**Brass microscope for the working bench**

**Who and why**
- Amateur microscopists and teaching collections want a brass monocular microscope in the style of 1900 that does real work with standard optics.
- It's used daily in dusty rooms, by window light or a bench lamp, without electrics.

**Must fit**
- Three objectives at hand, thread 20.32 mm x 36 per inch; idle ones kept from dust
- Standard eyepieces: seat 23.29 to 23.34 mm
- Standard condensers: sleeve 38.79 to 38.84 mm
- Slides 76 x 26 x 1 mm

**Targets**
- Tube length 160 mm, extendable by at least 30 mm
- Coarse focus at least 50 mm; fine focus at least 3 mm, readable to 0.01 mm
- Specimen moves at least 30 x 15 mm and turns a full circle, readable to 1 degree
- Condenser height adjusts by at least 15 mm
- Tilts from upright to level, stays where it's put without being locked, and doesn't tip over
- Fits under a 420 mm shelf at any focus, tube length 160 mm
- At most 6.5 kg, without objectives

**Hand loads to survive**
- 100 N on whatever locks the tilt
- 1 N m on the coarse focus
- 0.3 N m on the specimen controls

**Business**
- 200 a year
- Works cost aim 2,200 euros
- Made by a small instrument workshop: no money for moulds or press tools, and two fitters for all assembly

# The design

**What the bench asks**

The optics fix one vertical axis and the 160 mm from objective shoulder to eyepiece seat. The hard loads come from hands: 100 N on the tilt lock and 1 N m on the focus. Tilting moves the weight backwards, so foot, mass and joint must be settled together.

**Decisions**

1. **Stage height.** The eyepiece stands 20.7 mm above its seat, and at full lift the socket is 61.5 mm above the stage. Under the shelf that leaves 420 - 160 - 20.7 - 61.5 = 178 mm for the stage. Mirror, iris and condenser fit below a stage top at 122 mm.

2. **An open foot.** The foot is a horseshoe, 212 x 113 x 18.5 mm, with a rear spur. The mirror sits low in its 61 mm gap; the fork measures 60 mm across its pivot screws. A closed slab would add about 0.77 kg (4,980 mm² x 18.5 mm x 8.4 g/cm³) and take an estimated 6.1 kg past the limit. The spur ends 113 mm behind the tilt's bolt. With the limb level and drawn right out, the weight of 59.5 N is an estimated 71 mm inside that end and the eyepiece 207 mm outside it. Tipping so takes 59.5 x 71 / 207 = 20 N down on the eyepiece; a hand resting there with part of its forearm weighs about 10 N. A spur 61.5 mm shorter would leave 11 mm, and 2 to 3 N would tip the stand. A pocket under the spur saves 0.18 kg.

3. **A joint that holds when unlocked.** A lug turns between two fibre washers in a forked pillar. With only a clamp, the limb would drop when eased. Two disc springs, nested so that their forces add, therefore keep 1,940 N on the washers: 2 x 0.15 x 1,940 N x 9 mm = 5.2 N m. The limb needs an estimated 2.0 to 2.5 N m, and three objectives of 80 g add about 0.25 N m. Set face to face, the springs would give 970 N and hold only 2.6 N m, and a dropping limb can pinch a hand. The price is a stiffer tilt. Raising the limb from level, drawn right out, takes (5.2 + 2.75) / 0.32 = 25 N at the eyepiece. About the toes that makes 25 x 0.42 = 10.5 N m, against about 8.4 N m from the stand's weight, so the other hand must hold the foot. That stays open: to do without it, the joint may turn at no more than 8.4 / 0.42 x 0.32 - 2.75 = 3.6 N m, so the friction nut must be set softer. Toes made long enough instead, by about 55 mm, would add some 0.44 kg, more than the mass limit leaves. Slits beside the cheeks let them close on the lug when the lever is tightened.

4. **The lock lever.** Its tip is 58 mm from the bolt's axis, so 100 N gives 5.8 N m. Where it leaves the hub it is 6.96 mm thick: 100 x 52.5 / 33.1 = 159 MPa, where half-hard brass bar yields at about 310 MPa. But the neck at its thread is 4.95 mm thick and can see 100 x 56 / 11.9 = 470 MPa, as the seat beside it has 0.04 mm of play. The lever must become heat-treated alloy steel or get a thicker neck.

5. **Focus the tube, not the stage.** A focusing stage would have to carry the specimen controls and the condenser. The tube is lighter. It runs in a vee, with a bowed leaf spring that takes up wear. A 17-tooth, module 0.5 pinion moves it 26.7 mm a turn over 56 mm. At 1 N m the tooth force is 1,000 / 4.25 = 235 N, or about 163 MPa in the 6 mm wide brass rack, about half its yield. The pinion is alloy steel, as its teeth are weaker in form.

6. **Fine focus on a prism.** The whole arm slides on a triangular column. A round column would need a key against turning; the three flats do that themselves. A steel gib on the rear flat takes up play. The screw has 0.5 mm pitch and its head 100 divisions, so one division is 0.005 mm. A spring of about 54 N keeps the screw on its anvil when the stand is tilted.

7. **A leaning nosepiece.** Three sockets turn about an axis that leans 15 degrees. A flat turret would hold idle objectives as low as the working one, over the stage; here they lean about 26 degrees away. Two lobes of the fixed plate cover them from behind. A leaf dropping over a ball marks each position.

8. **A draw tube for tube length.** It slides 40 mm in a felt lining, from 160 to 200 mm, and a ring screwed on its end keeps it in.

9. **The stage.** A disc turns in a ring that two screws centre by 1 mm any way, so the specimen turns about the optical axis. On the disc a plate moves 20 mm fore and aft, and a bar moves the slide 36 mm across. Both use module 0.3 racks. At 0.3 N m the tooth force is 300 / 2.55 = 118 N on 3.5 mm of face, or about 234 MPa, so these racks are C45 steel, good for about 340 MPa. The fore-and-aft knob stands outside the centring screws and meets the column, which costs the full circle. Clearing it would put the column over 20 mm further back, with a longer arm and foot. The column must move back until the stage clears it at every slide position; how far, and at what mass, is to be worked out. That knob must also shrink from 26 mm to under 16 mm, as its rim hangs 5 mm below the top of the bracket's tail, which it has to cross.

10. **Light from below.** The condenser racks through 20 mm and ends 0.1 mm under the slide. The iris swings aside, so the condenser can drop out. The mirror has a plane and a concave face; its rod lifts 18 mm so that it can turn over above the table.

11. **Where the cost aim decides.** Lenses, mirror glasses and iris are bought, as each is a trade of its own. Racks have straight teeth in two modules. One thumb screw serves in four places.

**Making**

- Foot, pillar, stage bracket and arm: sand cast in brass and milled all over. Loose patterns suit 200 a year; inside corners are rounded for the cutter.
- Lug, slides, guide and small blocks: milled from brass. Dovetails have open ends so that a form cutter can run through.
- Tubes, collars, knobs and caps: turned, with thread reliefs and knurled grips.
- Pinions: hobbed steel, with room for the cutter to run out.
- Condenser sleeve: finished with a boring head, to hold its 0.05 mm tolerance.
- Leaf springs and pointer: cut by laser, so no press tool.
- Finish: lacquer on show brass, nickel on many handled parts, black inside the light path.
- Bought: optics, iris, screws, pins, balls, disc springs and wave washers.

**Assembly**

1. Screw the pillar to the foot.
2. Build guide, condenser mount, iris and mirror on the lug.
3. Join lug, bracket and prism on two steady pins; add disc, plate, bar and knobs.
4. Set the limb in the fork; fit washers, bolt, disc springs (both the same way round) and nuts. The lever goes in last, as it can't pass round.
5. Slide arm and gib on the prism; add spring, anvil and cap.
6. Run the tube in from above. Then fit the pointer, whose screw is its upper stop, and micrometer, pinion, cover and knobs.
7. Fit draw tube and eyepiece.

**Check against the brief**

- Objectives, eyepieces, condensers, slides: met; three sockets, seats of 23.3 and 38.8 mm, both to be held to +0.04/-0.01 mm, and fingers that grip 76 mm.
- Dust on idle objectives: covered from behind; to be tested.
- Tube length: met, 160 to 200 mm.
- Coarse focus: met, 56 mm. Fine focus: met, 4 mm in steps of 0.005 mm.
- Specimen travel: met, 36 x 20 mm.
- Full circle: missed. The stage turns 316 degrees with its slides centred, and as little as 46 with the plate fully back. Reading to 1 degree is met by 360 divisions.
- Condenser height: met, 20 mm.
- Tilt range: met, 0 to 90 degrees. Staying put: by calculation the eased joint holds 5.2 N m, or 3.6 N m once set softer, against 2.75 N m; to be tested with objectives fitted.
- Not tipping: met at rest by calculation, as even laid level it takes 20 N down on the eyepiece to tip it. Missed while the limb is being tilted, unless a hand holds the foot; the joint must be set softer. Both are to be tested.
- Shelf: met, 364 mm at the top of both focus strokes.
- Mass: estimated 6.1 kg before the column's move; to be weighed after.
- Hand loads: rack teeth hold by calculation, the lever not until it is strengthened; the whole joint, the pinions' teeth and the knobs' set screws are to be tested.
- Cost: not costed. Bought optics and iris, loose patterns and shared parts serve it. Two fitters must each assemble 100 a year; whether their hours suffice isn't worked out.
- Wear: the stage and condenser dovetails have no gibs. They're lapped in and greased, and later play can't be adjusted out. For daily use in dust they need gibs, unless a wear test shows that they last.

**Next**

The model that follows doesn't have the column's move, the smaller knob, the softer joint and the stronger lever yet. All four steps hold up its release:

1. Fix the column's place and the knob's size within the 0.4 kg left, which must also cover a longer spur if the weight moves back with the column.
2. Soften the joint, then test its hold when eased, with objectives fitted.
3. Test for tipping, also while the limb is being tilted.
4. Strengthen the lever; give the dovetails gibs or test their wear; work out cost and fitting hours.

design.py (build123d, millimetres) builds the pieces and their assembly, and ends with product, the parts list, where each made piece names the folder of its shop programs. Its other words: bodies: what moves as one, the first standing still; joins: how the copies of a body hold; joints: a tree, each at 0 in the pose drawn; stops: copies that meet at the end of a range; couples: gears, screws, belts and cables; followers: pushed along until they touch; springs: their two ends; order: each copy with the way it comes from, and how far; show: about six seconds of the product at work; tube: a soft hose that may be pinched shut; bends: pressed aside as the other moves; yearly: how many are made in a year; spec: the ratings, loads, sizes and flows of such a product. Part 1 of 3:

FILE: design.py
import math

from build123d import *


# The optical axis is z. Heights that end in _Z stand over the table, the stand being upright.
PLAY = 0.04  # of a running fit; slides and split bearings are lapped in to it
SLIP = 0.1  # of what is pushed in by hand, or soldered
PRESS = 0.03
WAVE, SHUT_WAVE = 0.85, 0.75  # room of a wave washer: behind a knob, which is set to the drag wanted, and under a shoulder screw
PITCH = {1.6: 0.35, 2: 0.4, 2.5: 0.45, 3: 0.5, 4: 0.7, 6: 1}
SUNK_HEAD = {1.6: 3, 2: 3.8, 2.5: 4.7, 4: 8.4}  # ISO 2009
CHEESE_HEAD = {2: (3.8, 1.4), 2.5: (4.5, 1.8), 3: (5.5, 2), 4: (7, 2.6), 6: (10, 3.9)}  # ISO 1207
RMS, RMS_PITCH, RMS_CORE = 20.32, 0.706, 19.45  # RMS objective thread, 0.8 inch x 36; a socket's core is 19.416 to 19.492
EYEPIECE_SEAT, CONDENSER_SEAT = 23.3, 38.8  # RMS eyepiece and substage gauges
TEETH, BACKLASH, FOCUS_MODULE, STAGE_MODULE = 17, 0.04, 0.5, 0.3
FOCUS_R, STAGE_R = FOCUS_MODULE * TEETH / 2, STAGE_MODULE * TEETH / 2
FOCUS_SHAFT, STAGE_SHAFT = 6, 4
FLANK = math.tan(math.radians(30))  # of all dovetails and vees
TICK_DEPTH, KNURL_DEPTH = 0.2, 0.3

# Stand
FOOT_H, FOOT_W, GAP_W, SPUR_W, TOE_X, SPUR_X = 18.5, 113, 61, 36, -24, 188
PAD_H, PAD_L, FOOT_EDGE = 0.4, 12, 0.5
SPUR_POCKET_XS, SPUR_POCKET_W, SPUR_POCKET_H, SPUR_POCKET_R = (96, 174), 24, 12, 6  # milled from below, to save mass
PIVOT_X, PIVOT_Z, PIVOT_D, PILLAR_X = 75, 84.5, 8, 61
PILLAR_FRONT, PILLAR_BACK, PILLAR_BASE = PILLAR_X - PIVOT_X, 3, FOOT_H - PIVOT_Z
PILLAR_W, CHEEK_R, PLINTH_L, PLINTH_H, COVE_R = 30, 13.5, 30, 7.5, 11
PILLAR_SCREWS, PILLAR_SCREW_Z = [(70, -10), (70, 10)], 8.5
LUG_W, LUG_R, LUG_TAIL, FRICTION_T, FORK_DEPTH = 14, 12.5, 18, 0.5, 16
SLIT_W, SLIT_DEPTH = 1, 32  # let the cheeks close on the lug
KEY_R, KEY_HOLES, BOLT_HEAD = 8, 12, 3  # a screw keys the bolt's head to the far cheek, by the hole that brings the lever tight where it stands
DISC_SPRING_D, DISC_SPRING_T, DISC_SPRING_H = 16, 0.9, 1  # two, nested under a set nut, keep 1,940 N on the friction washers when the lever is eased
FRICTION_NUT_T, SPRING_WELL, NUT_CUP = 3, 4.2, 1
LEVER_AT, LEVER_ANGLE, LEVER_L, LEVER_SEAT, HUB_D, HUB_L = 16.5, 50, 58, 7, 11, 22
LEVER_THREAD, LEVER_SHOULDER, LEVER_TIP, LEVER_FLOOR = 6, 2, -2.8, -4.2  # it screws into a blind hole in the hub
BRACKET_Z, BRACKET_T, BRACKET_R, BRACKET_EDGE, TAIL_W, TAIL_R = 103.5, 7.5, 52.5, 3, 50, 19.5
BRACKET_TOP_Z, BOSS_T = BRACKET_Z + BRACKET_T, 5
COLUMN_X, LUG_SCREW_YS = 79, (-12.5, 12.5)
STEADY_XS, STEADY_D, STEADY_L, STEADY_DEPTH = (-11, 11), 3, 16, 5.5  # two pins line up lug, bracket and prism
STEADY_SLOT = 1  # in lug and prism the front pin stands in a slot, so much longer than wide, which takes up the scatter of the pins' distance

# Fine focus
PRISM_BASE_H, PRISM_NECK_H, PRISM_H, PRISM_R, PRISM_FLAT = 13, 17.5, 63, 10, 6.5
GIB_W, GIB_T, GIB_ROOM, GIB_L, GIB_SCREW_ZS = 12, 2, 0.3, 42, (7, 35)  # on the prism's rear flat, set up until the arm has no shake
FINE_TRAVEL, FINE_D, FINE_PITCH = 2, 6, 0.5  # each way
ARM_Z = BRACKET_TOP_Z + PRISM_NECK_H + FINE_TRAVEL
SLEEVE_R, SLEEVE_H, LEDGE_H, CAP_THREAD = 14, 73, 45.5, 25
ARM_FRONT, ARM_BACK, ARM_W, ARM_CHIN, ARM_H = 17.5, 36.5, 20, 40.5, 131
WAIST_W, WAIST_R, SCOOP_R, SCOOP_H, ARCH_R = 8, 25, 14, 80.5, 45
SPRING_D, SPRING_WIRE, SPRING_L, ANVIL_H = 23.6, 2, 17, 22
ANVIL_Z, CAP_Z = BRACKET_TOP_Z + PRISM_H, ARM_Z + SLEEVE_H
HEAD_Z, HEAD_R, HEAD_RIM, HEAD_H, CAP_H, HEAD_BEVEL, HEAD_TICKS = 209.5, 21, 6, 17.5, 10.5, 15, 100
FINE_SCREW_L = HEAD_Z + HEAD_H - ANVIL_Z - ANVIL_H
POINTER_Z, POINTER_T, POINTER_DROP, POINTER_REACH, POINTER_BLADE, POINTER_SLOPE = 233, 0.8, 5, 10.5, 14, 43

# Coarse focus and tube
TUBE_Z, TUBE_L, TUBE_D, TUBE_BORE, TUBE_THREAD, TUBE_PITCH = 176, 123, 35, 33, 33.6, 0.5
VEE_W, STRAP_X, STRAP_T, STRAP_W, RACK_W, PITCH_X = 17, 23.5, 3.5, 14, 6, 30
COARSE_X, COARSE_Z, COARSE_TRAVEL = PITCH_X + FOCUS_R, 248, (-24, 32)
RACK_Z, RACK_HEEL, RACK_STOP_X, CHANNEL_X, CHANNEL_W = 197.5, 2.25, 33.3, 33.6, 10
RACK_L = TUBE_Z + TUBE_L - RACK_Z
RACK_SCREWS, RACK_GAPS = (7.5, 93.5), range(-24, 24)
COVER_T, COVER_BELOW, COVER_SCREWS = 4, 11, [(y, z) for y in (-7.3, 7.3) for z in (-7.5, 7.5)]
COARSE_KNOB, SUBSTAGE_KNOB, STAGE_KNOB = (43, 25.5, 12), (31, 42, 10), (26, 14, 8)  # diameter, length, hub
LEAF_W, LEAF_T, LEAF_LEG, LEAF_BEND, LEAF_R = 13.6, 0.5, 11, 7, 10  # a bowed leaf under the strap draws the slide into its vee
LEAF_AT, LEAF_POCKET, LEAF_RELIEF, LEAF_PRELOAD = 21.5, 1.1, 0.8, 3.5  # it is bent so many degrees further than it sits, for 41 N
SET_SCREW_AT, SHAFT_FLAT = 3, 0.5  # each knob's set screw stands on a flat, against its outer wall
NOSE_H, DRAW_D, COLLAR_H, COLLAR_SLEEVE, DRAW_TRAVEL, FLANGE_D = 9, 28, 7, 19, 40, 41
NOSE_Z, COLLAR_Z = TUBE_Z - NOSE_H, TUBE_Z + TUBE_L
DRAW_Z, FLANGE_H = COLLAR_Z + COLLAR_H, 5
DRAW_L = COLLAR_H + COLLAR_SLEEVE + DRAW_TRAVEL
DRAW_BORE, DRAW_THREAD, SEAT_L = 25.6, 27.5, 20
EYEPIECE_D, EYEPIECE_H = 31.5, 17.5  # the head of the eyepiece (Huygens, 6.7 x), which takes its image the standard 10 under its seat
BARREL_L, EYE_THREAD, CELL_THREAD, CELL_L, FIELD_STOP = 43.5, 29.5, 21, 4, 28.7
CLAMP_GAP = 0.1  # left open, so that a cell or casing clamps what lies in it
LINING_D, LINING_T, LINING_AT = 33, 3, 0.6

# Nosepiece
LEAN, SEAT_DISTANCE, NIPPLE_H, SPANNER_ANGLE = 15, 75, 3.2, 220
LOBE_R, NOSE_PLATE_T, CARRIER_T, SOCKET_H, NOTCH_W, CARRIER_R = 12.75, 5, 4.7, 4.6, 5, 12.6
APEX_H, APEX_Z = SEAT_DISTANCE / math.cos(math.radians(LEAN)), NOSE_Z - NIPPLE_H - NOSE_PLATE_T + SEAT_DISTANCE
SOCKET_Z = APEX_Z - SEAT_DISTANCE - CARRIER_T - SOCKET_H
SEAT_Z = SOCKET_Z + 160  # the standard tube length, with the draw tube home
EYEPIECE_Z = SEAT_Z + EYEPIECE_H
NOSE_HUB_R, NOSE_SHOULDER, NOSE_SPOT, LOCK_ANGLE, LOCK_H = 9, 0.8, -3.3, -35, 2.7
BALL_D, BALL_R, BALL_DROP, BALL_HOLE, BALL_SEAT = 2, 12.3, 2.4, 1.9, 0.9  # pressed down to the drill's point
CATCH_T, CATCH_EYE, EAR_L, CATCH_SCREWS, CATCH_SCREW_H = 0.5, 1.4, 19, (11.5, 16), 3

# Stage
CENTRING_Z, CENTRING_ANGLES, CENTRING_TRAVEL, WELL_Z, RING_R = 107.5, (-60, 60), 1, 105, 39
WELL_R = RING_R + CENTRING_TRAVEL  # its wall stops the ring
CONE_R, POINT_FLAT = 37.5, 0.5  # pointed screws and plunger bear on the ring's 45 degree flank and wedge it down on its seat
DISC_Z, DISC_TOP_Z, DISC_R, DISC_BORE, SPIGOT_D, SPIGOT_L, SPIGOT_THREAD = 111.2, 118, 48.5, 37, 46, 4.2, 44
DISC_T, RETAINER_T, FELT_GAP = DISC_TOP_Z - DISC_Z, 3.2, 1.5
DEGREE_R, DEGREE_RIM, DEGREE_BEVEL = 54, 1.8, 13
INDEX_X, INDEX_SCREW_YS, INDEX_FOOT, INDEX_POCKET = -51, (-6.5, 6.5), 6, 4
PLUNGER_R, PLUNGER_L, DIMPLE_RISE = 37.4, 8.1, 0.3  # its point lies on the lower side of a dimple in the ring, which so can't turn with the disc
VERNIER_DEGREES = [k * 11 / 12 for k in range(-12, 13)]  # reads to 5 minutes
PLATE_T, PLATE_W, PLATE_FRONT, PLATE_BACK, APERTURE_X, APERTURE_D = 4, 84, -45, 42.5, -2, 39
PLATE_TOP_Z, FORE_TRAVEL, CROSS_TRAVEL = DISC_TOP_Z + PLATE_T, (-8, 12), (-18, 18)
RUNNER_Y, RUNNER_W, RUNNER_DEPTH, RUNNER_L, RUNNER_SPAN, HEAD_UNDER = 28, 7, 2.5, 36, 24, 0.2
BAR_X, BAR_W, BAR_L, BAR_T, TONGUE_W, TONGUE_DEPTH, BAR_STOP_Y = 24, 16, 92, 4.5, 8, 2, 8
BAR_TOP_Z, SCALE_W, SCALE_T, SCALE_SCREW_YS, SCALE_TICKS = PLATE_TOP_Z + BAR_T, 4, 1.2, (-43.2, 43.2), 81
FINGER_X, FINGER_Y, FINGER_T, FINGER_GROOVE, SLIDE_L = -1.5, 37, 3, 8, 76  # grips a 76 x 26 slide
CLIP_AT, CLIP_TIP, CLIP_W, CLIP_T, CLIP_OPEN = (9.7, 48), (-28, -28), 2.5, 1.2, 28  # the sprung finger: it presses the slide's corner toward jaw and ledges
CLIP_WIRE, CLIP_COIL_R, CLIP_PITCH, CLIP_WIND, CLIP_PRELOAD, CLIP_LEGS = 0.6, 2.6, 0.65, 3 * 360 + 80, 35, (10, 5.5)  # its spring, wound up by 35 degrees when it is shut
CROSS_RACK_T, CROSS_Y, POST_H, POST_ROOF, POST_SCREWS = 3, 22, 10, 4.3, [(2.2, -20), (2.2, -9.5)]
CROSS_X = BAR_X + BAR_W / 2 + CROSS_RACK_T - STAGE_MODULE + STAGE_R
FORE_X, FORE_Z, FORE_RACK_T, BLOCK_L, BLOCK_NOTCH, BLOCK_SCREW_XS = 2, 119, 2.25, 26, 4.4, (-7, 7)
FORE_RACK_Z = FORE_Z - STAGE_R + STAGE_MODULE - FORE_RACK_T
CROSS_GAPS, FORE_GAPS, STAGE_FACE, THUMB_L = range(-22, 23), range(-11, 16), 4, 9

# Substage and mirror
GUIDE_X, GUIDE_W, GUIDE_Z, WAY_W, WAY_DEPTH, GUIDE_SCREW_ZS = 46, 24, 32.5, 12, 2.5, (76.5, 93)
SUBSTAGE_X, SUBSTAGE_Z, SUBSTAGE_TRAVEL, SUBSTAGE_GAPS, FOCUS_FACE = 54.5, 55, (-4, 16), range(-11, 6), 7
CARRIAGE_X, CARRIAGE_Z, RIB_Z, TENON_W, MOUNT_SCREW = 35, 35, 37.7, 16, (38.5, 81)
MOUNT_Z, MOUNT_TOP_Z, MOUNT_R, MOUNT_FLANGE, MOUNT_LIP = 69.5, BRACKET_Z - SUBSTAGE_TRAVEL[1], 27, 3.5, 1.5
CONDENSER_H = PLATE_TOP_Z - 0.1 - SUBSTAGE_TRAVEL[1] - MOUNT_Z  # racked up, its top lens is 0.1 under the slide
CONDENSER_LENS_H, CONDENSER_CLAMP_H = CONDENSER_H - 16, 10
SWING_AT, SWING_Z, SWING_T, SWING_SEAT, SWING_SCREW_X, SWING_ANGLE, SWING_PIN_R = (36, -24), 46, 10, 1.5, 41, 70, 8.5
IRIS_Z, IRIS_PLATE_T, IRIS_D, IRIS_T, CASING_H, HANDLE_AT = 63, 5.5, 40, 5, 14, (15.5, -30.5)
IRIS_LEVER, IRIS_SWEEP, CASING_SCREW_R = 226, 35, 22.2
MIRROR_Z, MIRROR_D, MIRROR_T, MIRROR_TILT, GLASS_D, GLASS_T, MIRROR_LIFT = 9, 51, 7, 9, 48, 2, 18  # lifted, it turns right over
ROD_X, ROD_Y, ROD_D, ROD_L, ROD_FLAT, ROD_HEAD, ROD_CLAMP_Z, ROD_BOSS_Y = 55.5, 7, 6, 40, 4, 10, 37.5, 17  # the rod passes beside the pinion
FORK_X, FORK_R, FORK_WALL, FORK_SEAT, STEM_W = 4.5, MIRROR_D / 2 + SHUT_WAVE, 3, 30, 8

CUT, KEEP = Mode.SUBTRACT, Mode.INTERSECT
PX, NX, PY, NY, PZ, NZ = (1, 0, 0), (-1, 0, 0), (0, 1, 0), (0, -1, 0), (0, 0, 1), (0, 0, -1)


def slope(degrees):
    return math.tan(math.radians(degrees))


def polar(radius, degrees, z=0):
    return Vector(radius, 0, z).rotate(Axis.Z, degrees)


def facing(origin, way, x_dir=None):
    return Plane(origin, x_dir=x_dir, z_dir=way).location


def mirrored(*corners):
    return [*corners, *((x, -y, *radius) for x, y, *radius in reversed(corners))]


def outline(*corners, mode=Mode.ADD):
    """A polygon in the sketch; a third number rounds that corner."""
    face = Face(Wire.make_polygon([corner[:2] for corner in corners]))
    for x, y, *radius in corners:
        if radius:
            face = face.fillet_2d(radius[0], face.vertices().sort_by_distance((x, y, 0))[:1])
    add(face, mode=mode)


def spin(*corners, mode=Mode.ADD):
    """A half section (radius, z), revolved."""
    with BuildSketch(Plane.XZ) as section:
        outline(*corners)
    revolve(section.sketch, Axis.Z, mode=mode)


def block(xs, ys, zs, mode=Mode.ADD):
    with Locations(tuple(sum(span) / 2 for span in (xs, ys, zs))):
        Box(*(abs(b - a) for a, b in (xs, ys, zs)), mode=mode)


def both(width):
    return -width / 2, width / 2


def hole(at, d, depth, out=PZ):
    with Locations(facing(at, out)):
        Cylinder(d / 2, depth, align=(Align.CENTER, Align.CENTER, Align.MAX), mode=CUT)


def tapped(at, d, depth, out=PZ):
    """A blind thread; its core hole runs two pitches deeper."""
    hole(at, d, depth, out)
    hole(at, d - PITCH[d], depth + 2 * PITCH[d], out)


def sunk(at, d, depth, out=PZ, under=0):
    """A countersunk clearance hole; under is how far the head lies below the face."""
    hole(at, d + 0.2, depth, out)
    rim = SUNK_HEAD[d] / 2 + 0.1 + under
    with Locations(facing(at, out)):
        Cone(d / 2, rim, rim - d / 2, align=(Align.CENTER, Align.CENTER, Align.MAX), mode=CUT)


def stud(d, pitch, shoulder, tip):
    """Corners of a male thread, from its relief at the shoulder to its chamfered tip."""
    way, root = math.copysign(1, tip - shoulder), d / 2 - 0.7 * pitch
    relief = shoulder + way * max(1.6 * pitch, 1)
    return [(root, shoulder), (root, relief), (d / 2, relief), (d / 2, tip - way * pitch / 2), (d / 2 - pitch / 2, tip)]


def rim(radius, z0, z1, edge=0.3):
    """Corners of a rim with broken edges."""
    return [(radius - edge, z0), (radius, z0 + edge), (radius, z1 - edge), (radius - edge, z1)]


def knurl(radius, z0, z1):
    """A straight knurl of 1 mm pitch."""
    count = 2 * round(math.pi * radius)
    flutes = Wire.make_polygon([polar(radius + (-KNURL_DEPTH if k % 2 else 0.15), 180 * k / count, z0) for k in range(2 * count)])
    add(Solid.extrude(Face(Wire.make_circle(radius + 1, Plane.XY.offset(z0)), [flutes]), (0, 0, z1 - z0)), mode=CUT)


def tick_length(k):
    return 1.6 + 0.7 * (k % 5 == 0) + 0.7 * (k % 10 == 0)


def graduate(edge, inward, places, first=0):
    """Vee ticks that run in from an edge."""
    side, start = TICK_DEPTH * math.sqrt(2), facing(edge, inward, PY) * Rot(0, 0, 45)
    ticks = [Solid.make_box(side, side, tick_length(k + first) + 0.5, Plane((-side / 2, -side / 2, -0.5))) for k in range(10)]
    add([place * start * ticks[k % 10] for k, place in enumerate(places)], mode=CUT)


def dovetail(mouth, depth):
    """Corners (depth, across) of a 60 degree dovetail."""
    return mirrored((0, mouth / 2), (depth, mouth / 2 + depth * FLANK))


def rack_teeth(plane, module, gaps, width):
    """Gaps along the plane's x; its origin is on the pitch line and the teeth point along its y."""
    half = [math.pi * module / 4 + BACKLASH / 2 + y * slope(20) for y in (-1.25 * module, module)]
    with BuildSketch(plane) as sketch:
        with Locations(*[(k * math.pi * module, 0) for k in gaps]):
            outline((-half[0], -1.25 * module), (half[0], -1.25 * module), (half[1], module), (-half[1], module))
    extrude(sketch.sketch, width / 2, both=True, mode=CUT)


def pinion_teeth(module, z0, z1):
    pitch = module * TEETH / 2
    base, root, tip = pitch * math.cos(math.radians(20)), pitch - 1.25 * module, pitch + module

    def flank(radius, side):
        roll = math.acos(min(base / radius, 1))
        half = (math.pi / 2 - BACKLASH / module) / TEETH + slope(20) - math.radians(20) - math.tan(roll) + roll
        return polar(radius, side * math.degrees(half))

    with BuildSketch() as tooth:
        with BuildLine():
            for side in (-1, 1):
                ThreePointArc(flank(base, side), flank(pitch + module / 4, side), flank(tip, side))
            ThreePointArc(flank(tip, -1), (tip, 0), flank(tip, 1))
            Polyline(flank(base, -1), flank(root - 0.1, -1), flank(root - 0.1, 1), flank(base, 1))
        make_face()
    with BuildSketch(Plane.XY.offset(z0)) as wheel:
        Circle(root)
        with PolarLocations(0, TEETH):
            add(tooth.sketch)
    extrude(wheel.sketch, z1 - z0)


def dish(radius, depth, ball, z):
    """A ring-shaped hollow in a knob's face, which leaves a pip."""
    with BuildSketch(Plane.XZ) as section:
        with Locations((radius, z - depth + ball / 2)):
            Circle(ball / 2)
        split(bisect_by=Plane.XZ.offset(-z))
    revolve(section.sketch, Axis.Z, mode=CUT)


# ---- Stand

def make_foot():
    with BuildPart() as foot:
        with BuildSketch():
            outline(*mirrored((PILLAR_X, GAP_W / 2, 22), (TOE_X, GAP_W / 2), (TOE_X, FOOT_W / 2), (69, FOOT_W / 2, 38), (99, SPUR_W / 2, 32), (SPUR_X, SPUR_W / 2)))
        extrude(amount=FOOT_H)
        chamfer(foot.edges().group_by(Axis.Z)[-1], FOOT_EDGE)
        block((TOE_X + PAD_L, SPUR_X - PAD_L), both(FOOT_W), (0, PAD_H), CUT)  # leaves three pads
        with BuildSketch(), Locations((sum(SPUR_POCKET_XS) / 2, 0)):
            RectangleRounded(SPUR_POCKET_XS[1] - SPUR_POCKET_XS[0], SPUR_POCKET_W, SPUR_POCKET_R)
        extrude(amount=SPUR_POCKET_H, mode=CUT)
        hole((113, 0, FOOT_H), 11, 1.5)
        for x, y in PILLAR_SCREWS:
            hole((x, y, 0), 6.6, FOOT_H, NZ)
            hole((x, y, 0), 11, PILLAR_SCREW_Z, NZ)
    return foot.part


def make_pillar():
    plinth, heel, ledge = PILLAR_BASE + PLINTH_H, PILLAR_FRONT + PLINTH_L, PILLAR_W / 2 + COVE_R + 0.5
    with BuildPart() as pillar:
        with BuildSketch(Plane.XZ) as side:
            outline((PILLAR_FRONT, PILLAR_BASE), (heel, PILLAR_BASE), (heel, plinth), (PILLAR_BACK, plinth, COVE_R), (PILLAR_BACK, 0), (1 - CHEEK_R, 2), (PILLAR_FRONT, -6))
            Circle(CHEEK_R)
            fillet(side.vertices().sort_by_distance((PILLAR_BACK, -CHEEK_R))[0], 6)
        extrude(amount=ledge, both=True)
        with BuildSketch(Plane.YZ):
            outline(*[(y, z, *r) for z, y, *r in mirrored((PILLAR_BASE, ledge), (plinth, ledge), (plinth, PILLAR_W / 2, COVE_R), (CHEEK_R + 1, PILLAR_W / 2))])
        extrude(amount=PLINTH_L, both=True, mode=KEEP)
        block(both(2 * PLINTH_L), both(LUG_W + 2 * FRICTION_T), (-FORK_DEPTH, CHEEK_R + 1), CUT)
        for y in both(LUG_W + 2 * FRICTION_T):
            block(both(2 * PLINTH_L), (y, y - math.copysign(SLIT_W, y)), (-SLIT_DEPTH, 0), CUT)
        hole((0, PILLAR_W / 2, -KEY_R), 2.5, PILLAR_W / 2, PY)
        hole((0, ledge, 0), PIVOT_D, 2 * ledge, PY)
        hole((0, -PILLAR_W / 2, 0), DISC_SPRING_D + 0.5, SPRING_WELL, NY)
        for x, y in PILLAR_SCREWS:
            tapped((x - PIVOT_X, y, PILLAR_BASE), 6, 12, NZ)
    return pillar.part


def steady_seats(at, out):
    """A slot for the front pin and a reamed hole for the rear one; at is on the column's axis."""
    front, rear = (Vector(at) + (x, 0, 0) for x in STEADY_XS)
    with BuildSketch(Plane(front, x_dir=PX, z_dir=out)) as slot:
        SlotCenterToCenter(STEADY_SLOT, STEADY_D + PLAY)
    extrude(slot.sketch, -STEADY_DEPTH, mode=CUT)
    hole(rear, STEADY_D, STEADY_DEPTH, out)

def make_hinge_lug():
    top, column = BRACKET_Z - PIVOT_Z, COLUMN_X - PIVOT_X
    with BuildPart() as lug:
        with BuildSketch(Plane.XZ) as side:  # its tail meets the pillar's back at 90 degrees
            outline((PILLAR_FRONT, -LUG_R), (0, -LUG_R), (0, PILLAR_BACK), (LUG_TAIL, PILLAR_BACK), (LUG_TAIL, top - BOSS_T, 3.1), (LUG_TAIL + 3.5, top - BOSS_T), (LUG_TAIL + 3.5, top), (PILLAR_FRONT, top))
            Circle(LUG_R)
            fillet(side.vertices().sort_by_distance((LUG_R, PILLAR_BACK))[0], 3.1)
        extrude(amount=LUG_W / 2, both=True)
        with BuildSketch(Plane.XY.offset(top)), Locations((column, 0)):
            Circle(TAIL_R - 0.5)
        extrude(amount=-BOSS_T)
        split(bisect_by=Plane.YZ.offset(PILLAR_FRONT))
        hole((0, LUG_W / 2, 0), PIVOT_D, LUG_W, PY)
        for y in LUG_SCREW_YS:
            sunk((column, y, top - BOSS_T), 4, BOSS_T, NZ)
        steady_seats((column, 0, top), PZ)
        for z in GUIDE_SCREW_ZS:
            tapped((PILLAR_FRONT, 0, z - PIVOT_Z), 4, 7.2, NX)
    return lug.part


def make_pivot_bolt():
    grip, shank = PILLAR_W - SPRING_WELL, (PIVOT_D - PLAY) / 2
    with BuildPart() as bolt:
        spin((0, -BOLT_HEAD), *rim(12, -BOLT_HEAD, 0), (shank, 0), (shank, grip), *stud(PIVOT_D, 1, grip, PILLAR_W + 8), (0, PILLAR_W + 8))
        with PolarLocations(KEY_R, KEY_HOLES):
            Hole(2.7 / 2)
    return bolt.part

def disc_spring():
    bore, outside, dished = PIVOT_D / 2 + 0.1, DISC_SPRING_D / 2, DISC_SPRING_H - DISC_SPRING_T
    with BuildPart() as spring:
        spin((bore, dished), (outside, 0), (outside, DISC_SPRING_T), (bore, DISC_SPRING_H))
    return spring.part


def make_friction_nut():
    with BuildPart() as nut:
        spin((PIVOT_D / 2, 0), (DISC_SPRING_D / 2, 0), (DISC_SPRING_D / 2, FRICTION_NUT_T), (PIVOT_D / 2, FRICTION_NUT_T))
        for x in both(12):
            hole((x, 0, FRICTION_NUT_T), 1.5, FRICTION_NUT_T)  # for a pin spanner
    return nut.part


def make_clamp_nut():
    with BuildPart() as nut:
        spin((0, 0), (11, 0), (11, 3.5, 2), (7, 3.5), (7, 6, 0.5), (HUB_D / 2, 6), (HUB_D / 2, HUB_L, 1), (0, HUB_L))
        hole((0, 0, 0), DISC_SPRING_D + 0.5, NUT_CUP, NZ)  # clears the friction nut
        hole((0, 0, 0), PIVOT_D, 9.5, NZ)
        hole((0, 0, 0), PIVOT_D - 1, 11, NZ)
        for d, end in ((LEVER_SEAT, LEVER_SHOULDER), (LEVER_THREAD, LEVER_TIP - 0.2), (LEVER_THREAD - 0.75, LEVER_FLOOR)):
            hole((0, HUB_D / 2, LEVER_AT), d, HUB_D / 2 - end, PY)
    return nut.part


def make_clamp_lever():
    seat = (LEVER_SEAT - PLAY) / 2
    with BuildPart() as lever:
        spin((0, LEVER_TIP), *stud(LEVER_THREAD, 0.75, LEVER_SHOULDER, LEVER_TIP)[::-1], (seat, LEVER_SHOULDER), (seat, HUB_D / 2), (5.5, LEVER_L, 4), (0, LEVER_L))
    return lever.part


def make_stage_bracket():
    axis = CENTRING_Z - BRACKET_Z
    with BuildPart() as bracket:
        with BuildSketch() as plan:
            Circle(BRACKET_R)
            outline(*mirrored((0, TAIL_W / 2), (COLUMN_X - 12, TAIL_W / 2, 10), (COLUMN_X, TAIL_R - 7)))
            with Locations((COLUMN_X, 0)):
                Circle(TAIL_R)
            for y in both(TAIL_W):
                fillet(plan.vertices().sort_by_distance((46, y))[0], 25)
                fillet(plan.vertices().sort_by_distance((COLUMN_X - 6, y * 0.75))[0], 4)
        extrude(amount=BRACKET_T)
        fillet(bracket.edges().filter_by(Plane.XY), BRACKET_EDGE)
        split(bisect_by=Plane.YZ.offset(INDEX_X))
        hole((0, 0, BRACKET_T), 2 * WELL_R, BRACKET_TOP_Z - WELL_Z)
        hole((0, 0, BRACKET_T), 66, BRACKET_T)
        for angle in (*CENTRING_ANGLES, 180):
            hole(polar(BRACKET_R, angle, axis), 4, BRACKET_R - WELL_R + 1, polar(1, angle))
        for y in INDEX_SCREW_YS:
            tapped((INDEX_X, y, axis), 2.5, 5, NX)
        for y in LUG_SCREW_YS:
            hole((COLUMN_X, y, BRACKET_T), 4.5, BRACKET_T)
        for x in STEADY_XS:
            hole((COLUMN_X + x, 0, BRACKET_T), STEADY_D - PRESS, BRACKET_T)
    return bracket.part


# ---- Fine focus

def prism_hole():
    """Corners of the sleeve's hole: three flats, three blunt corners, and a pocket for the gib in the rear flat."""
    corner, back, side = PRISM_R + 0.1, PRISM_FLAT + GIB_T + GIB_ROOM, GIB_W / 2 + SLIP
    half = (2 * PRISM_FLAT - corner) * FLANK
    a, b, c = ([tuple(Vector(-corner, y).rotate(Axis.Z, angle))[:2] for y in (half, -half)] for angle in (240, 0, 120))
    relieved = [(x + 0.1, y) for x, y in (c[1], a[0])]
    return [relieved[1], a[1], *b, c[0], relieved[0], *mirrored((PRISM_FLAT + 0.1, -side), (back, -side))]


def make_prism():
    with BuildPart() as prism:
        spin((0, 0), (17.25, 0), (17.25, PRISM_BASE_H, 1.5), (12.5, PRISM_BASE_H + 1), (12.5, PRISM_NECK_H), (PRISM_R, PRISM_NECK_H), (PRISM_R, PRISM_H), (0, PRISM_H))
        with Locations((0, 0, PRISM_NECK_H)), PolarLocations(PRISM_FLAT, 3):
            Box(PRISM_R, 2 * PRISM_R, PRISM_H, align=(Align.MIN, Align.CENTER, Align.MIN), mode=CUT)
        tapped((0, 0, PRISM_H), 6, 12)
        for y in LUG_SCREW_YS:
            tapped((0, y, 0), 4, 9.1, NZ)
        steady_seats((0, 0, 0), NZ)
    return prism.part


GIB_AT = 1  # over the sleeve's lower end


def make_gib():  # it hangs on the dog points of its screws
    with BuildPart() as gib:
        block(both(GIB_W), both(GIB_L), (0, GIB_T))
        for z in GIB_SCREW_ZS:
            hole((0, z - GIB_L / 2, GIB_T), 2, GIB_T)
    return gib.part


def make_anvil():  # takes the micrometer screw's tip and holds the spring down
    under = ARM_Z + LEDGE_H + SPRING_L - ANVIL_Z
    with BuildPart() as anvil:
        spin((0, -10), *stud(6, 1, 0, -10)[::-1], (5, 0), (5, under, 0.8), *rim(SPRING_D / 2, under, ANVIL_H), (0, ANVIL_H))
        for x in both(15):
            hole((x, 0, ANVIL_H), 2.5, ANVIL_H - under)  # for a pin spanner
    return anvil.part


def make_arm():
    """The origin is on the optical axis, level with the sleeve's lower end."""
    pinion, reach = COARSE_Z - ARM_Z, WAIST_R + WAIST_W / 2
    waist_x = COLUMN_X - math.sqrt((WAIST_R + SLEEVE_R) ** 2 - reach**2)
    blend = Vector(COLUMN_X, 0) + Vector(waist_x - COLUMN_X, reach).normalized() * SLEEVE_R
    vee = STRAP_X - PLAY - ARM_FRONT
    with BuildPart() as arm:
        with BuildSketch():
            with BuildLine():
                Polyline((ARM_BACK, -ARM_W / 2), (ARM_FRONT, -ARM_W / 2), (ARM_FRONT, ARM_W / 2), (ARM_BACK, ARM_W / 2))
                for side in (-1, 1):
                    ThreePointArc((ARM_BACK, side * ARM_W / 2), (waist_x, side * WAIST_W / 2), (blend.X, side * blend.Y))
                ThreePointArc(blend, (COLUMN_X + SLEEVE_R, 0), (blend.X, -blend.Y))
            make_face()
        extrude(amount=ARM_H)
        with BuildSketch(Plane.XZ):
            outline((ARM_BACK, SCOOP_H), (ARM_BACK + SCOOP_R, SLEEVE_H), (2 * COLUMN_X, SLEEVE_H), (2 * COLUMN_X, ARM_H), (ARM_BACK, ARM_H))
            with Locations((ARM_BACK + SCOOP_R, SCOOP_H)):
                Circle(SCOOP_R)
            with Locations((ARM_FRONT + 2, ARM_CHIN - ARCH_R)):
                Circle(ARCH_R)
        extrude(amount=SLEEVE_R, both=True, mode=CUT)
        with BuildSketch():
            outline(*mirrored((ARM_FRONT, VEE_W / 2), (ARM_FRONT + vee, VEE_W / 2 - vee * FLANK), (ARM_FRONT + vee, STRAP_W / 2 + 0.5), (ARM_FRONT + vee + 4, STRAP_W / 2 + 0.5)))
            with Locations((COLUMN_X, 0)):
                outline(*prism_hole())
        extrude(amount=ARM_H, mode=CUT)
        with BuildSketch(Plane.YZ.offset(CHANNEL_X)), Locations((0, RACK_Z + COARSE_TRAVEL[0] - ARM_Z)):
            RectangleRounded(CHANNEL_W, ARM_H, 2, align=(Align.CENTER, Align.MIN))  # its end stops the rack
        extrude(amount=ARM_FRONT - CHANNEL_X, mode=CUT)
        with BuildSketch(Plane.YZ.offset(ARM_BACK)), Locations((0, pinion)):
            RectangleRounded(CHANNEL_W - 1, 11, 2)
        extrude(amount=CHANNEL_X - ARM_BACK, mode=CUT)
        with BuildSketch(Plane.XZ):
            SlotCenterPoint((ARM_BACK, pinion), (COARSE_X, pinion), FOCUS_SHAFT)
        extrude(amount=ARM_W / 2, both=True, mode=CUT)
        hole((COLUMN_X, 0, SLEEVE_H), CAP_THREAD - 0.75, SLEEVE_H - LEDGE_H)
        hole((COLUMN_X, 0, SLEEVE_H), CAP_THREAD, 7)
        for z in GIB_SCREW_ZS:
            hole((COLUMN_X + SLEEVE_R, 0, GIB_AT + z), 3, SLEEVE_R - PRISM_FLAT, PX)
        hole((ARM_BACK, 0, POINTER_Z - ARM_Z), 2.5, ARM_BACK - CHANNEL_X, PX)
        for y, z in COVER_SCREWS:
            tapped((ARM_BACK, y, pinion + z), 2, 5, PX)
    return arm.part


def make_fine_spring():
    return ring(SPRING_D - 2 * SPRING_WIRE, SPRING_D, SPRING_L)


def make_column_cap():
    with BuildPart() as cap:
        spin((FINE_D / 2, -5), *stud(CAP_THREAD, 0.75, 0, -5)[::-1], *rim(14.75, 0, 3.5), (6, 3.5), (5, CAP_H), (FINE_D / 2, CAP_H))
        knurl(14.75, 0, 3.5)
    return cap.part


def make_micrometer_screw():
    with BuildPart() as screw:
        spin((0, -FINE_SCREW_L), (0.6, -FINE_SCREW_L), *stud(FINE_D, FINE_PITCH, 0, 1.5 - FINE_SCREW_L)[::-1], *rim(8.25, 0, 3.5, 0.6), (5.75, 4), (5.75, 8), (0, 8))
        knurl(8.25, 0, 3.5)
    return screw.part


def make_micrometer_head():
    bell, roof = HEAD_RIM + 7 * slope(HEAD_BEVEL), CAP_Z + CAP_H + FINE_TRAVEL - HEAD_Z
    with BuildPart() as head:
        spin((6.5, 0), (HEAD_R - 0.3, 0), (HEAD_R, 0.3), (HEAD_R, 2.4), (HEAD_R - 1, 2.4), (HEAD_R - 1, 3.6), (HEAD_R, 3.6), (HEAD_R, HEAD_RIM),
             (HEAD_R - 7, bell), (HEAD_R - 7, bell + 0.6), (7.5, bell + 3, 7), (6, HEAD_H), (FINE_D / 2, HEAD_H), (FINE_D / 2, roof), (6.5, roof))
        knurl(HEAD_R, 0, HEAD_RIM - 0.4)
        graduate((HEAD_R, 0, HEAD_RIM), (-1, 0, slope(HEAD_BEVEL)), PolarLocations(0, HEAD_TICKS).locations)
    return head.part


POINTER_BEND_R = 1
POINTER_BLADE_PLAN = [(1, 3), (3, 0.8), (POINTER_BLADE - 6, 0.8), (POINTER_BLADE - 4.5, 1.6), (POINTER_BLADE, 0.3)]


def make_pointer():
    knee = Vector(POINTER_REACH, -POINTER_DROP)
    tip = knee + polar(POINTER_BLADE, -POINTER_SLOPE)
    with BuildPart() as pointer:
        with BuildSketch(Plane.XZ):
            with BuildLine():
                FilletPolyline((POINTER_T / 2, 3), (POINTER_T / 2, -POINTER_DROP), knee, tip, radius=POINTER_BEND_R + POINTER_T / 2)
            trace(line_width=POINTER_T)
        extrude(amount=3, both=True)
        with BuildSketch(Plane((knee.X, 0, knee.Y), x_dir=(1, 0, -slope(POINTER_SLOPE)), z_dir=(slope(POINTER_SLOPE), 0, 1))):
            outline(*mirrored((1, 4), (POINTER_BLADE + 1, 4)))
            outline(*mirrored(*POINTER_BLADE_PLAN), mode=CUT)
        extrude(amount=POINTER_T, both=True, mode=CUT)
        hole((POINTER_T, 0, 0), 2.7, POINTER_T, PX)
    return pointer.part


# ---- Coarse focus and tube

def make_body_tube():
    with BuildPart() as tube:
        spin((TUBE_BORE / 2, 0), (TUBE_D / 2, 0), (TUBE_D / 2, TUBE_L), (TUBE_BORE / 2, TUBE_L))
        hole((0, 0, 0), TUBE_THREAD, 8, NZ)
        hole((0, 0, TUBE_L), TUBE_THREAD, 8)
    return tube.part


LEAF_SPAN = [LEAF_AT + z for z in both(2 * LEAF_LEG + 0.5)]


def make_tube_slide():
    with BuildPart() as slide:
        with BuildSketch():
            outline(*mirrored((0, VEE_W / 2), (ARM_FRONT, VEE_W / 2), (STRAP_X, VEE_W / 2 - (STRAP_X - ARM_FRONT) * FLANK)))
            Circle(TUBE_D / 2, mode=CUT)
        extrude(amount=TUBE_L)
        for z in RACK_SCREWS:
            hole((STRAP_X, 0, RACK_Z - TUBE_Z + z), 2.5, STRAP_X, PX)
        block((STRAP_X - LEAF_RELIEF, STRAP_X), both(VEE_W), [RACK_Z - TUBE_Z + z for z in LEAF_SPAN], CUT)
    return slide.part


def make_slide_strap():
    with BuildPart() as strap:
        block((0, STRAP_T), both(STRAP_W), (0, RACK_L))
        for z in RACK_SCREWS:
            hole((STRAP_T, 0, z), 2.7, STRAP_T, PX)
        block((0, LEAF_POCKET), both(STRAP_W), LEAF_SPAN, CUT)
    return strap.part


def make_slide_spring():  # its ends lie in the strap's pocket and its belly runs on the arm
    knee = Vector(0, LEAF_T / 2)
    with BuildPart() as leaf:
        with BuildSketch(Plane.XZ):
            with BuildLine():
                FilletPolyline(knee - (LEAF_LEG, 0), knee, knee + polar(LEAF_LEG, LEAF_BEND), radius=LEAF_R + LEAF_T / 2)
            trace(line_width=LEAF_T)
        extrude(amount=LEAF_W / 2, both=True)
    return leaf.part


RACK_BACK = STRAP_X + STRAP_T
RACK_T = PITCH_X + FOCUS_MODULE - RACK_BACK


def make_coarse_rack():
    with BuildPart() as rack:
        block((0, RACK_STOP_X - RACK_BACK), both(RACK_W), (0, RACK_L))
        block((RACK_T, 10), both(RACK_W), (RACK_HEEL, RACK_L - RACK_HEEL), CUT)  # the lower heel meets the pointer's screw
        rack_teeth(Plane((PITCH_X - RACK_BACK, 0, COARSE_Z - RACK_Z), x_dir=PZ, z_dir=PY), FOCUS_MODULE, RACK_GAPS, RACK_W)  # straight teeth
        for z in RACK_SCREWS:
            sunk((RACK_T, 0, z), 2.5, RACK_T, PX)
    return rack.part


def make_bearing_cover():
    with BuildPart() as cover:
        block((0, COVER_T), both(ARM_W), (-COVER_BELOW, ARM_Z + ARM_H - COARSE_Z))
        with BuildSketch(Plane.YZ):
            RectangleRounded(CHANNEL_W - 1, 11, 2)
        extrude(amount=COVER_T - 1.2, mode=CUT)
        hole((COARSE_X - ARM_BACK, ARM_W / 2, 0), FOCUS_SHAFT, ARM_W, PY)
        for y, z in COVER_SCREWS:
            hole((COVER_T, y, z), 2.2, COVER_T, PX)
    return cover.part


def shaft_end(d, end):
    return [((d - PLAY) / 2, end - math.copysign(0.4, end)), (d / 2 - 0.4, end), (0, end)]


def knob_seat(bore):
    """How far a shaft reaches into its knob."""
    return 1.5 * bore


def flat_span(bearing, screw):
    """From and to, along the shaft, of the flat under a set screw."""
    wall = bearing + WAVE + SET_SCREW_AT + screw / 2
    return wall - screw - 1, wall


def shaft_flat(shaft, span, side):
    block(both(shaft), (side * shaft, side * (shaft / 2 - SHAFT_FLAT)), span, CUT)


def make_coarse_pinion():
    reach = ARM_W / 2 + WAVE + knob_seat(FOCUS_SHAFT)
    with BuildPart() as pinion:
        spin(*shaft_end(FOCUS_SHAFT, -reach)[::-1], *shaft_end(FOCUS_SHAFT, reach))
        pinion_teeth(FOCUS_MODULE, *both(FOCUS_FACE))
        for end in (-1, 1):
            shaft_flat(FOCUS_SHAFT, [end * z for z in flat_span(ARM_W / 2, 3)], -1)
    return pinion.part


def overhung_pinion(module, face, shaft, bearing, flat_side=1):
    with BuildPart() as pinion:
        spin((0, 0), ((shaft - PLAY) / 2, 0), *shaft_end(shaft, bearing + WAVE + knob_seat(shaft)))
        pinion_teeth(module, -face, 0)
        shaft_flat(shaft, flat_span(bearing, 2), flat_side)
    return pinion.part


def knob_rim(d):
    return round(2.5 + d / 14, 1)


def knob(d, length, hub, bore, screw):
    back, floor, r = length - knob_rim(d), length - bore / 2 - 0.5, d / 2
    with BuildPart() as wheel:
        spin((0, 0), (hub / 2, 0), (hub / 2, back - d / 12, d / 6), (r - 0.6, back), (r, back + 0.6), (r, length - 0.6), (r - 0.6, length), (r - 1.5, length),
             (0.6 * r, floor, 0.5 * r), (bore / 2 + 0.5, floor, 2.2), (0.5, length - 0.5), (0, length - 0.5))
        knurl(r, back, length)
        hole((0, 0, 0), bore, knob_seat(bore) + 1.5, NZ)
        hole((0, hub / 2, SET_SCREW_AT), screw, hub / 2, PY)
    return wheel.part


def make_coarse_knob():
    return knob(*COARSE_KNOB, FOCUS_SHAFT, 3)


def make_nose_ring():
    with BuildPart() as ring:
        spin((RMS / 2, 0), (15, 0), (16.5, NOSE_H - 3), *rim(TUBE_D / 2, NOSE_H - 3, NOSE_H), *stud(TUBE_THREAD, TUBE_PITCH, NOSE_H, NOSE_H + 6), (14, NOSE_H + 6), (14, 5.5), (RMS / 2, 5.5))
        knurl(TUBE_D / 2, NOSE_H - 3, NOSE_H)
    return ring.part


def make_tube_collar():
    bore = DRAW_D / 2
    with BuildPart() as collar:
        spin((bore, -COLLAR_SLEEVE), (15.5, -COLLAR_SLEEVE), (15.5, -6), *stud(TUBE_THREAD, TUBE_PITCH, 0, -6)[::-1], *rim(FLANGE_D / 2, 0, 3.5), (17.8, 4.2, 2.5), (17, COLLAR_H), (bore, COLLAR_H))
        hole((0, 0, LINING_AT + LINING_T), LINING_D, LINING_T)  # for the felt lining
        knurl(FLANGE_D / 2, 0, 3.5)
    return collar.part


def ring(bore, d, height):
    with BuildPart() as washer:
        Cylinder(d / 2, height, align=(Align.CENTER, Align.CENTER, Align.MIN))
        Hole(bore / 2)
    return washer.part


def make_felt_lining():  # firm felt, squeezed by a quarter
    return ring(DRAW_D - 1.7, LINING_D, LINING_T)

def make_draw_tube():
    seat, slide, recess = SEAT_Z - DRAW_Z, (DRAW_D - PLAY) / 2, EYEPIECE_D / 2 + SLIP
    with BuildPart() as tube:
        spin((DRAW_BORE / 2, -DRAW_L - 4), *stud(DRAW_THREAD, 0.5, -DRAW_L, -DRAW_L - 4)[::-1], (slide, -DRAW_L), (slide, 0), (16, 0), *rim(FLANGE_D / 2, 1.5, 4.2), (recess + 0.8, FLANGE_H),
             (recess, FLANGE_H), (recess, seat), (EYEPIECE_SEAT / 2, seat), (EYEPIECE_SEAT / 2, seat - SEAT_L), (DRAW_BORE / 2, seat - SEAT_L))
        knurl(FLANGE_D / 2, 1.5, 4.2)
    return tube.part


DRAW_STOP_R, DRAW_STOP_H = 15.5, 7.5


def make_draw_stop():  # screwed tight by its knurl before the collar goes into the body tube
    with BuildPart() as stop:
        spin((10, -DRAW_STOP_H), *rim(DRAW_STOP_R, -DRAW_STOP_H, 0), (DRAW_THREAD / 2, 0), (DRAW_THREAD / 2, -4.5), (DRAW_THREAD / 2 - 0.25, -4.5), (DRAW_THREAD / 2 - 0.25, -6), (10, -6))
        knurl(DRAW_STOP_R, -DRAW_STOP_H, 0)
    return stop.part


def make_eyepiece_barrel():
    outside, thread, bore, head, floor = (EYEPIECE_SEAT - SLIP) / 2, CELL_THREAD / 2, CELL_THREAD / 2 - 0.25, EYE_THREAD / 2 - 0.25, 1.5 - EYEPIECE_H
    with BuildPart() as barrel:
        spin((thread, -BARREL_L), *rim(outside, -BARREL_L, 0, 0.2)[:2], (outside, -EYEPIECE_H), (EYEPIECE_D / 2, -EYEPIECE_H), (EYEPIECE_D / 2, 0),
             (EYE_THREAD / 2, 0), (EYE_THREAD / 2, -CELL_L - 1), (head, -CELL_L - 1), (head, floor), (bore, floor), (bore, -FIELD_STOP), (7.5, -FIELD_STOP), (7.5, -FIELD_STOP - 1),
             (9.5, -FIELD_STOP - 3), (9.5, CELL_L + 2 - BARREL_L), (bore, CELL_L + 2 - BARREL_L), (bore, CELL_L + 0.5 - BARREL_L), (thread, CELL_L + 0.5 - BARREL_L))
    return barrel.part


EYE_RIM_H, EYE_LENS_T, EYE_LENS_SUNK = 3.2, 2.3, 0.5  # the lens stands out of the cap's dished floor, but so far under the rim that guards it
EYE_LENS_AT = EYE_RIM_H - EYE_LENS_SUNK - EYE_LENS_T

def make_eyepiece_cap():
    with BuildPart() as cap:
        spin((13, -CELL_L), *stud(EYE_THREAD, 0.5, 0, -CELL_L)[::-1], (17.2, 0), (18.2, 0.8), (18.2, 2), (17, 2.4), (17, EYE_RIM_H), (15.8, EYE_RIM_H), (15, 2.3), (5.05, 2.3), (5.05, EYE_LENS_AT), (4, EYE_LENS_AT),
             (4, EYE_LENS_AT - 1), (13, EYE_LENS_AT - 1))
    return cap.part


CELL_R = 11.2  # its knurl passes the eyepiece seat


def make_field_cell():
    with BuildPart() as cell:
        spin((9, -2), *rim(CELL_R, -2, 0), *stud(CELL_THREAD, 0.5, 0, CELL_L + CLAMP_GAP), (9, CELL_L + CLAMP_GAP))
        knurl(CELL_R, -2, 0)
    return cell.part


def lens(d, edge, crown):
    """Flat on top, at z = edge; its other face bulges by crown, inside a flat land."""
    with BuildPart() as glass:
        Cylinder(d / 2, edge, align=(Align.CENTER, Align.CENTER, Align.MIN))
        if crown:
            radius = ((d / 2 - 1.5) ** 2 + crown**2) / abs(2 * crown)
            with Locations((0, 0, math.copysign(radius, crown) - crown)):
                ball = Sphere(radius, mode=Mode.PRIVATE)
            if crown > 0:
                add(ball.split(Plane.XY, Keep.BOTTOM))
            else:
                add(ball, mode=CUT)
    return glass.part


# ---- Nosepiece: its pieces have z along the leaning axis, and the origin at the tip of their conical seat

def socket_place(k, rise=0):
    return Rot(0, 0, 120 * k) * Pos(0, 0, APEX_H) * Rot(0, -LEAN, 0) * Pos(0, 0, rise - SEAT_DISTANCE)


def trefoil(radius, low, high):
    """Three lobes, each along its own socket's axis, on a hub."""
    with Locations((0, 0, (low + high) / 2)):
        Cylinder(NOSE_HUB_R, high - low + 4)
    with Locations(*[socket_place(k, (low + high) / 2) for k in range(3)]):
        Cylinder(radius + 2, high - low)
    with BuildSketch(*[Plane(socket_place(k)) for k in range(3)]) as notches:
        SlotArc(Edge.make_circle(radius + NOTCH_W / 2, start_angle=-150, end_angle=150), NOTCH_W)
    extrude(notches.sketch, 15, both=True, mode=CUT)


def seat_cone(mode):
    spin((0, 0), (50, 50 * slope(LEAN)), (50, 30), (0, 30), mode=mode)


def make_nose_plate():
    rise = NOSE_PLATE_T / math.cos(math.radians(LEAN))
    with BuildPart() as plate:
        trefoil(LOBE_R, -1, NOSE_PLATE_T + 1)
        with BuildSketch(Plane(socket_place(0))):  # an ear for the catch
            outline((0, 0), (LOBE_R, 0), (LOBE_R, EAR_L), (6, EAR_L), (-5.5, 11.2))
        extrude(amount=NOSE_PLATE_T + 1)
        seat_cone(KEEP)
        split(bisect_by=Plane.XY.offset(NOSE_SHOULDER))
        with BuildSketch(Plane.XY.offset(rise + 40 * slope(LEAN))) as mouth:
            RegularPolygon(40, 3, major_radius=False, rotation=60)
        loft([Vertex(0, 0, rise), mouth.sketch.face()], mode=CUT)
        hole((0, 0, 10), 3, 10)
        working = Plane(socket_place(0))
        hole(working.from_local_coords((0, 0, NOSE_PLATE_T)), RMS, NOSE_PLATE_T + 1, working.z_dir)
        for y in CATCH_SCREWS:
            tapped(working.from_local_coords((LOBE_R, y, CATCH_SCREW_H)), 2, 3.5, working.x_dir)
        hole(working.from_local_coords(polar(LOBE_R, LOCK_ANGLE, LOCK_H)), 2, 4, polar(1, LOCK_ANGLE).rotate(Axis.Y, -LEAN))  # for the screw that locks the nipple
    return plate.part


def make_nose_carrier():
    with BuildPart() as carrier:
        trefoil(CARRIER_R, -CARRIER_T - 1, 3)
        seat_cone(CUT)
        for k in range(3):
            split(bisect_by=Plane(socket_place(k, -CARRIER_T)))
        with Locations(*[socket_place(k, -CARRIER_T - SOCKET_H / 2) for k in range(3)]):
            Cylinder(CARRIER_R - 0.3, SOCKET_H)
        hole((0, 0, NOSE_SPOT), 11.5, 5)
        hole((0, 0, 5), 5, 10)
        for k in range(3):
            socket = Plane(socket_place(k))
            hole(socket.from_local_coords((0, 0, 3)), RMS, 15, socket.z_dir)
            hole(socket.from_local_coords((CARRIER_R, 0, -BALL_DROP)), BALL_HOLE, BALL_SEAT, socket.x_dir)
            with Locations(facing(socket.from_local_coords((CARRIER_R - BALL_SEAT, 0, -BALL_DROP)), socket.x_dir)):
                Cone(0, BALL_HOLE / 2, BALL_HOLE / 2 * slope(31), align=(Align.CENTER, Align.CENTER, Align.MAX), mode=CUT)
    return carrier.part


def make_nose_nipple():
    with BuildPart() as nipple:
        spin((8, -4), *stud(RMS, RMS_PITCH, 0, -4)[::-1], *rim(15, 0, NIPPLE_H), *stud(RMS, RMS_PITCH, NIPPLE_H, NIPPLE_H + 4.5), (8, NIPPLE_H + 4.5))
        knurl(15, 0, NIPPLE_H)
        hole(polar(15, SPANNER_ANGLE, NIPPLE_H / 2), 1.5, 2.5, polar(1, SPANNER_ANGLE))  # for a hook spanner
    return nipple.part


def shoulder_screw(head, height, journal, length, d, pitch, thread):
    """Its shoulder is at z = 0 and its thread points up."""
    top = -length - height
    with BuildPart() as screw:
        spin((0, top), (head / 2, top, 1), (head / 2, -length), ((journal - PLAY) / 2, -length), ((journal - PLAY) / 2, 0), *stud(d, pitch, 0, thread), (0, thread))
        block(both(head), both(1), (top, top + 1.2), CUT)
    return screw.part


NOSE_SCREW = (10.5, 3, 5, NOSE_SHOULDER - NOSE_SPOT + SHUT_WAVE, 3, 0.5, 4.5)


def make_nose_screw():
    return shoulder_screw(*NOSE_SCREW)


def make_nose_catch():  # a leaf whose eye drops over a ball of the carrier
    with BuildPart() as catch:
        with BuildSketch():
            outline((-7, -BALL_DROP - 2, 1), (EAR_L, -BALL_DROP - 2, 1), (EAR_L, NOSE_PLATE_T, 1), (8, NOSE_PLATE_T, 1), (8, 0.4, 1), (-7, 0.4, 1))
            with Locations((0, -BALL_DROP)):
                Circle(CATCH_EYE / 2, mode=CUT)
            with Locations(*[(y, CATCH_SCREW_H) for y in CATCH_SCREWS]):
                Circle(1.1, mode=CUT)
        extrude(amount=CATCH_T)
    return catch.part


# ---- Stage

DIMPLE = (POINT_FLAT + DIMPLE_RISE - PLUNGER_R, 0, CENTRING_Z - WELL_Z + DIMPLE_RISE)  # its apex


def make_centring_ring():
    top, roof, axis = DISC_Z - WELL_Z, DISC_Z - SPIGOT_L + FELT_GAP - WELL_Z, CENTRING_Z - WELL_Z
    with BuildPart() as seat:
        spin((28.5, 0), (RING_R, 0), (RING_R, axis + CONE_R - RING_R), (CONE_R - 0.5, axis + 0.5), (CONE_R - 0.5, top),
             (SPIGOT_D / 2 + 0.3, top), (SPIGOT_D / 2, top - 0.3), (SPIGOT_D / 2, roof), (28.5, roof))
        with Locations(facing(DIMPLE, NX)):
            Cone(0, 3, 3, align=(Align.CENTER, Align.CENTER, Align.MIN), mode=CUT)
    return seat.part


CENTRING_HUB, CENTRING_DISH = 16, (4.4, 0.7, 12, 29)  # radius, depth, ball, height


def make_centring_screw():
    top = CENTRING_DISH[3]
    with BuildPart() as screw:
        spin((0, 0), (POINT_FLAT, 0), (2, 2 - POINT_FLAT), *stud(4, 0.5, CENTRING_HUB, 0)[2::-1], (3.5, CENTRING_HUB), (3.5, top - 5), *rim(8.25, top - 5, top, 0.5), (0, top))
        knurl(8.25, top - 5, top)
        dish(*CENTRING_DISH)
    return screw.part


def make_plunger():
    with BuildPart() as plunger:
        spin((0, 0), (POINT_FLAT, 0), (1.95, 1.95 - POINT_FLAT), *rim(1.95, 0, PLUNGER_L, 0.15)[2:], (0, PLUNGER_L))
    return plunger.part


PLUNGER_SPRING = (0.6, 3.6, INDEX_POCKET - INDEX_X - PLUNGER_R - PLUNGER_L)  # wire, outside, fitted length


def make_plunger_spring():
    wire, outside, length = PLUNGER_SPRING
    return ring(outside - 2 * wire, outside, length)
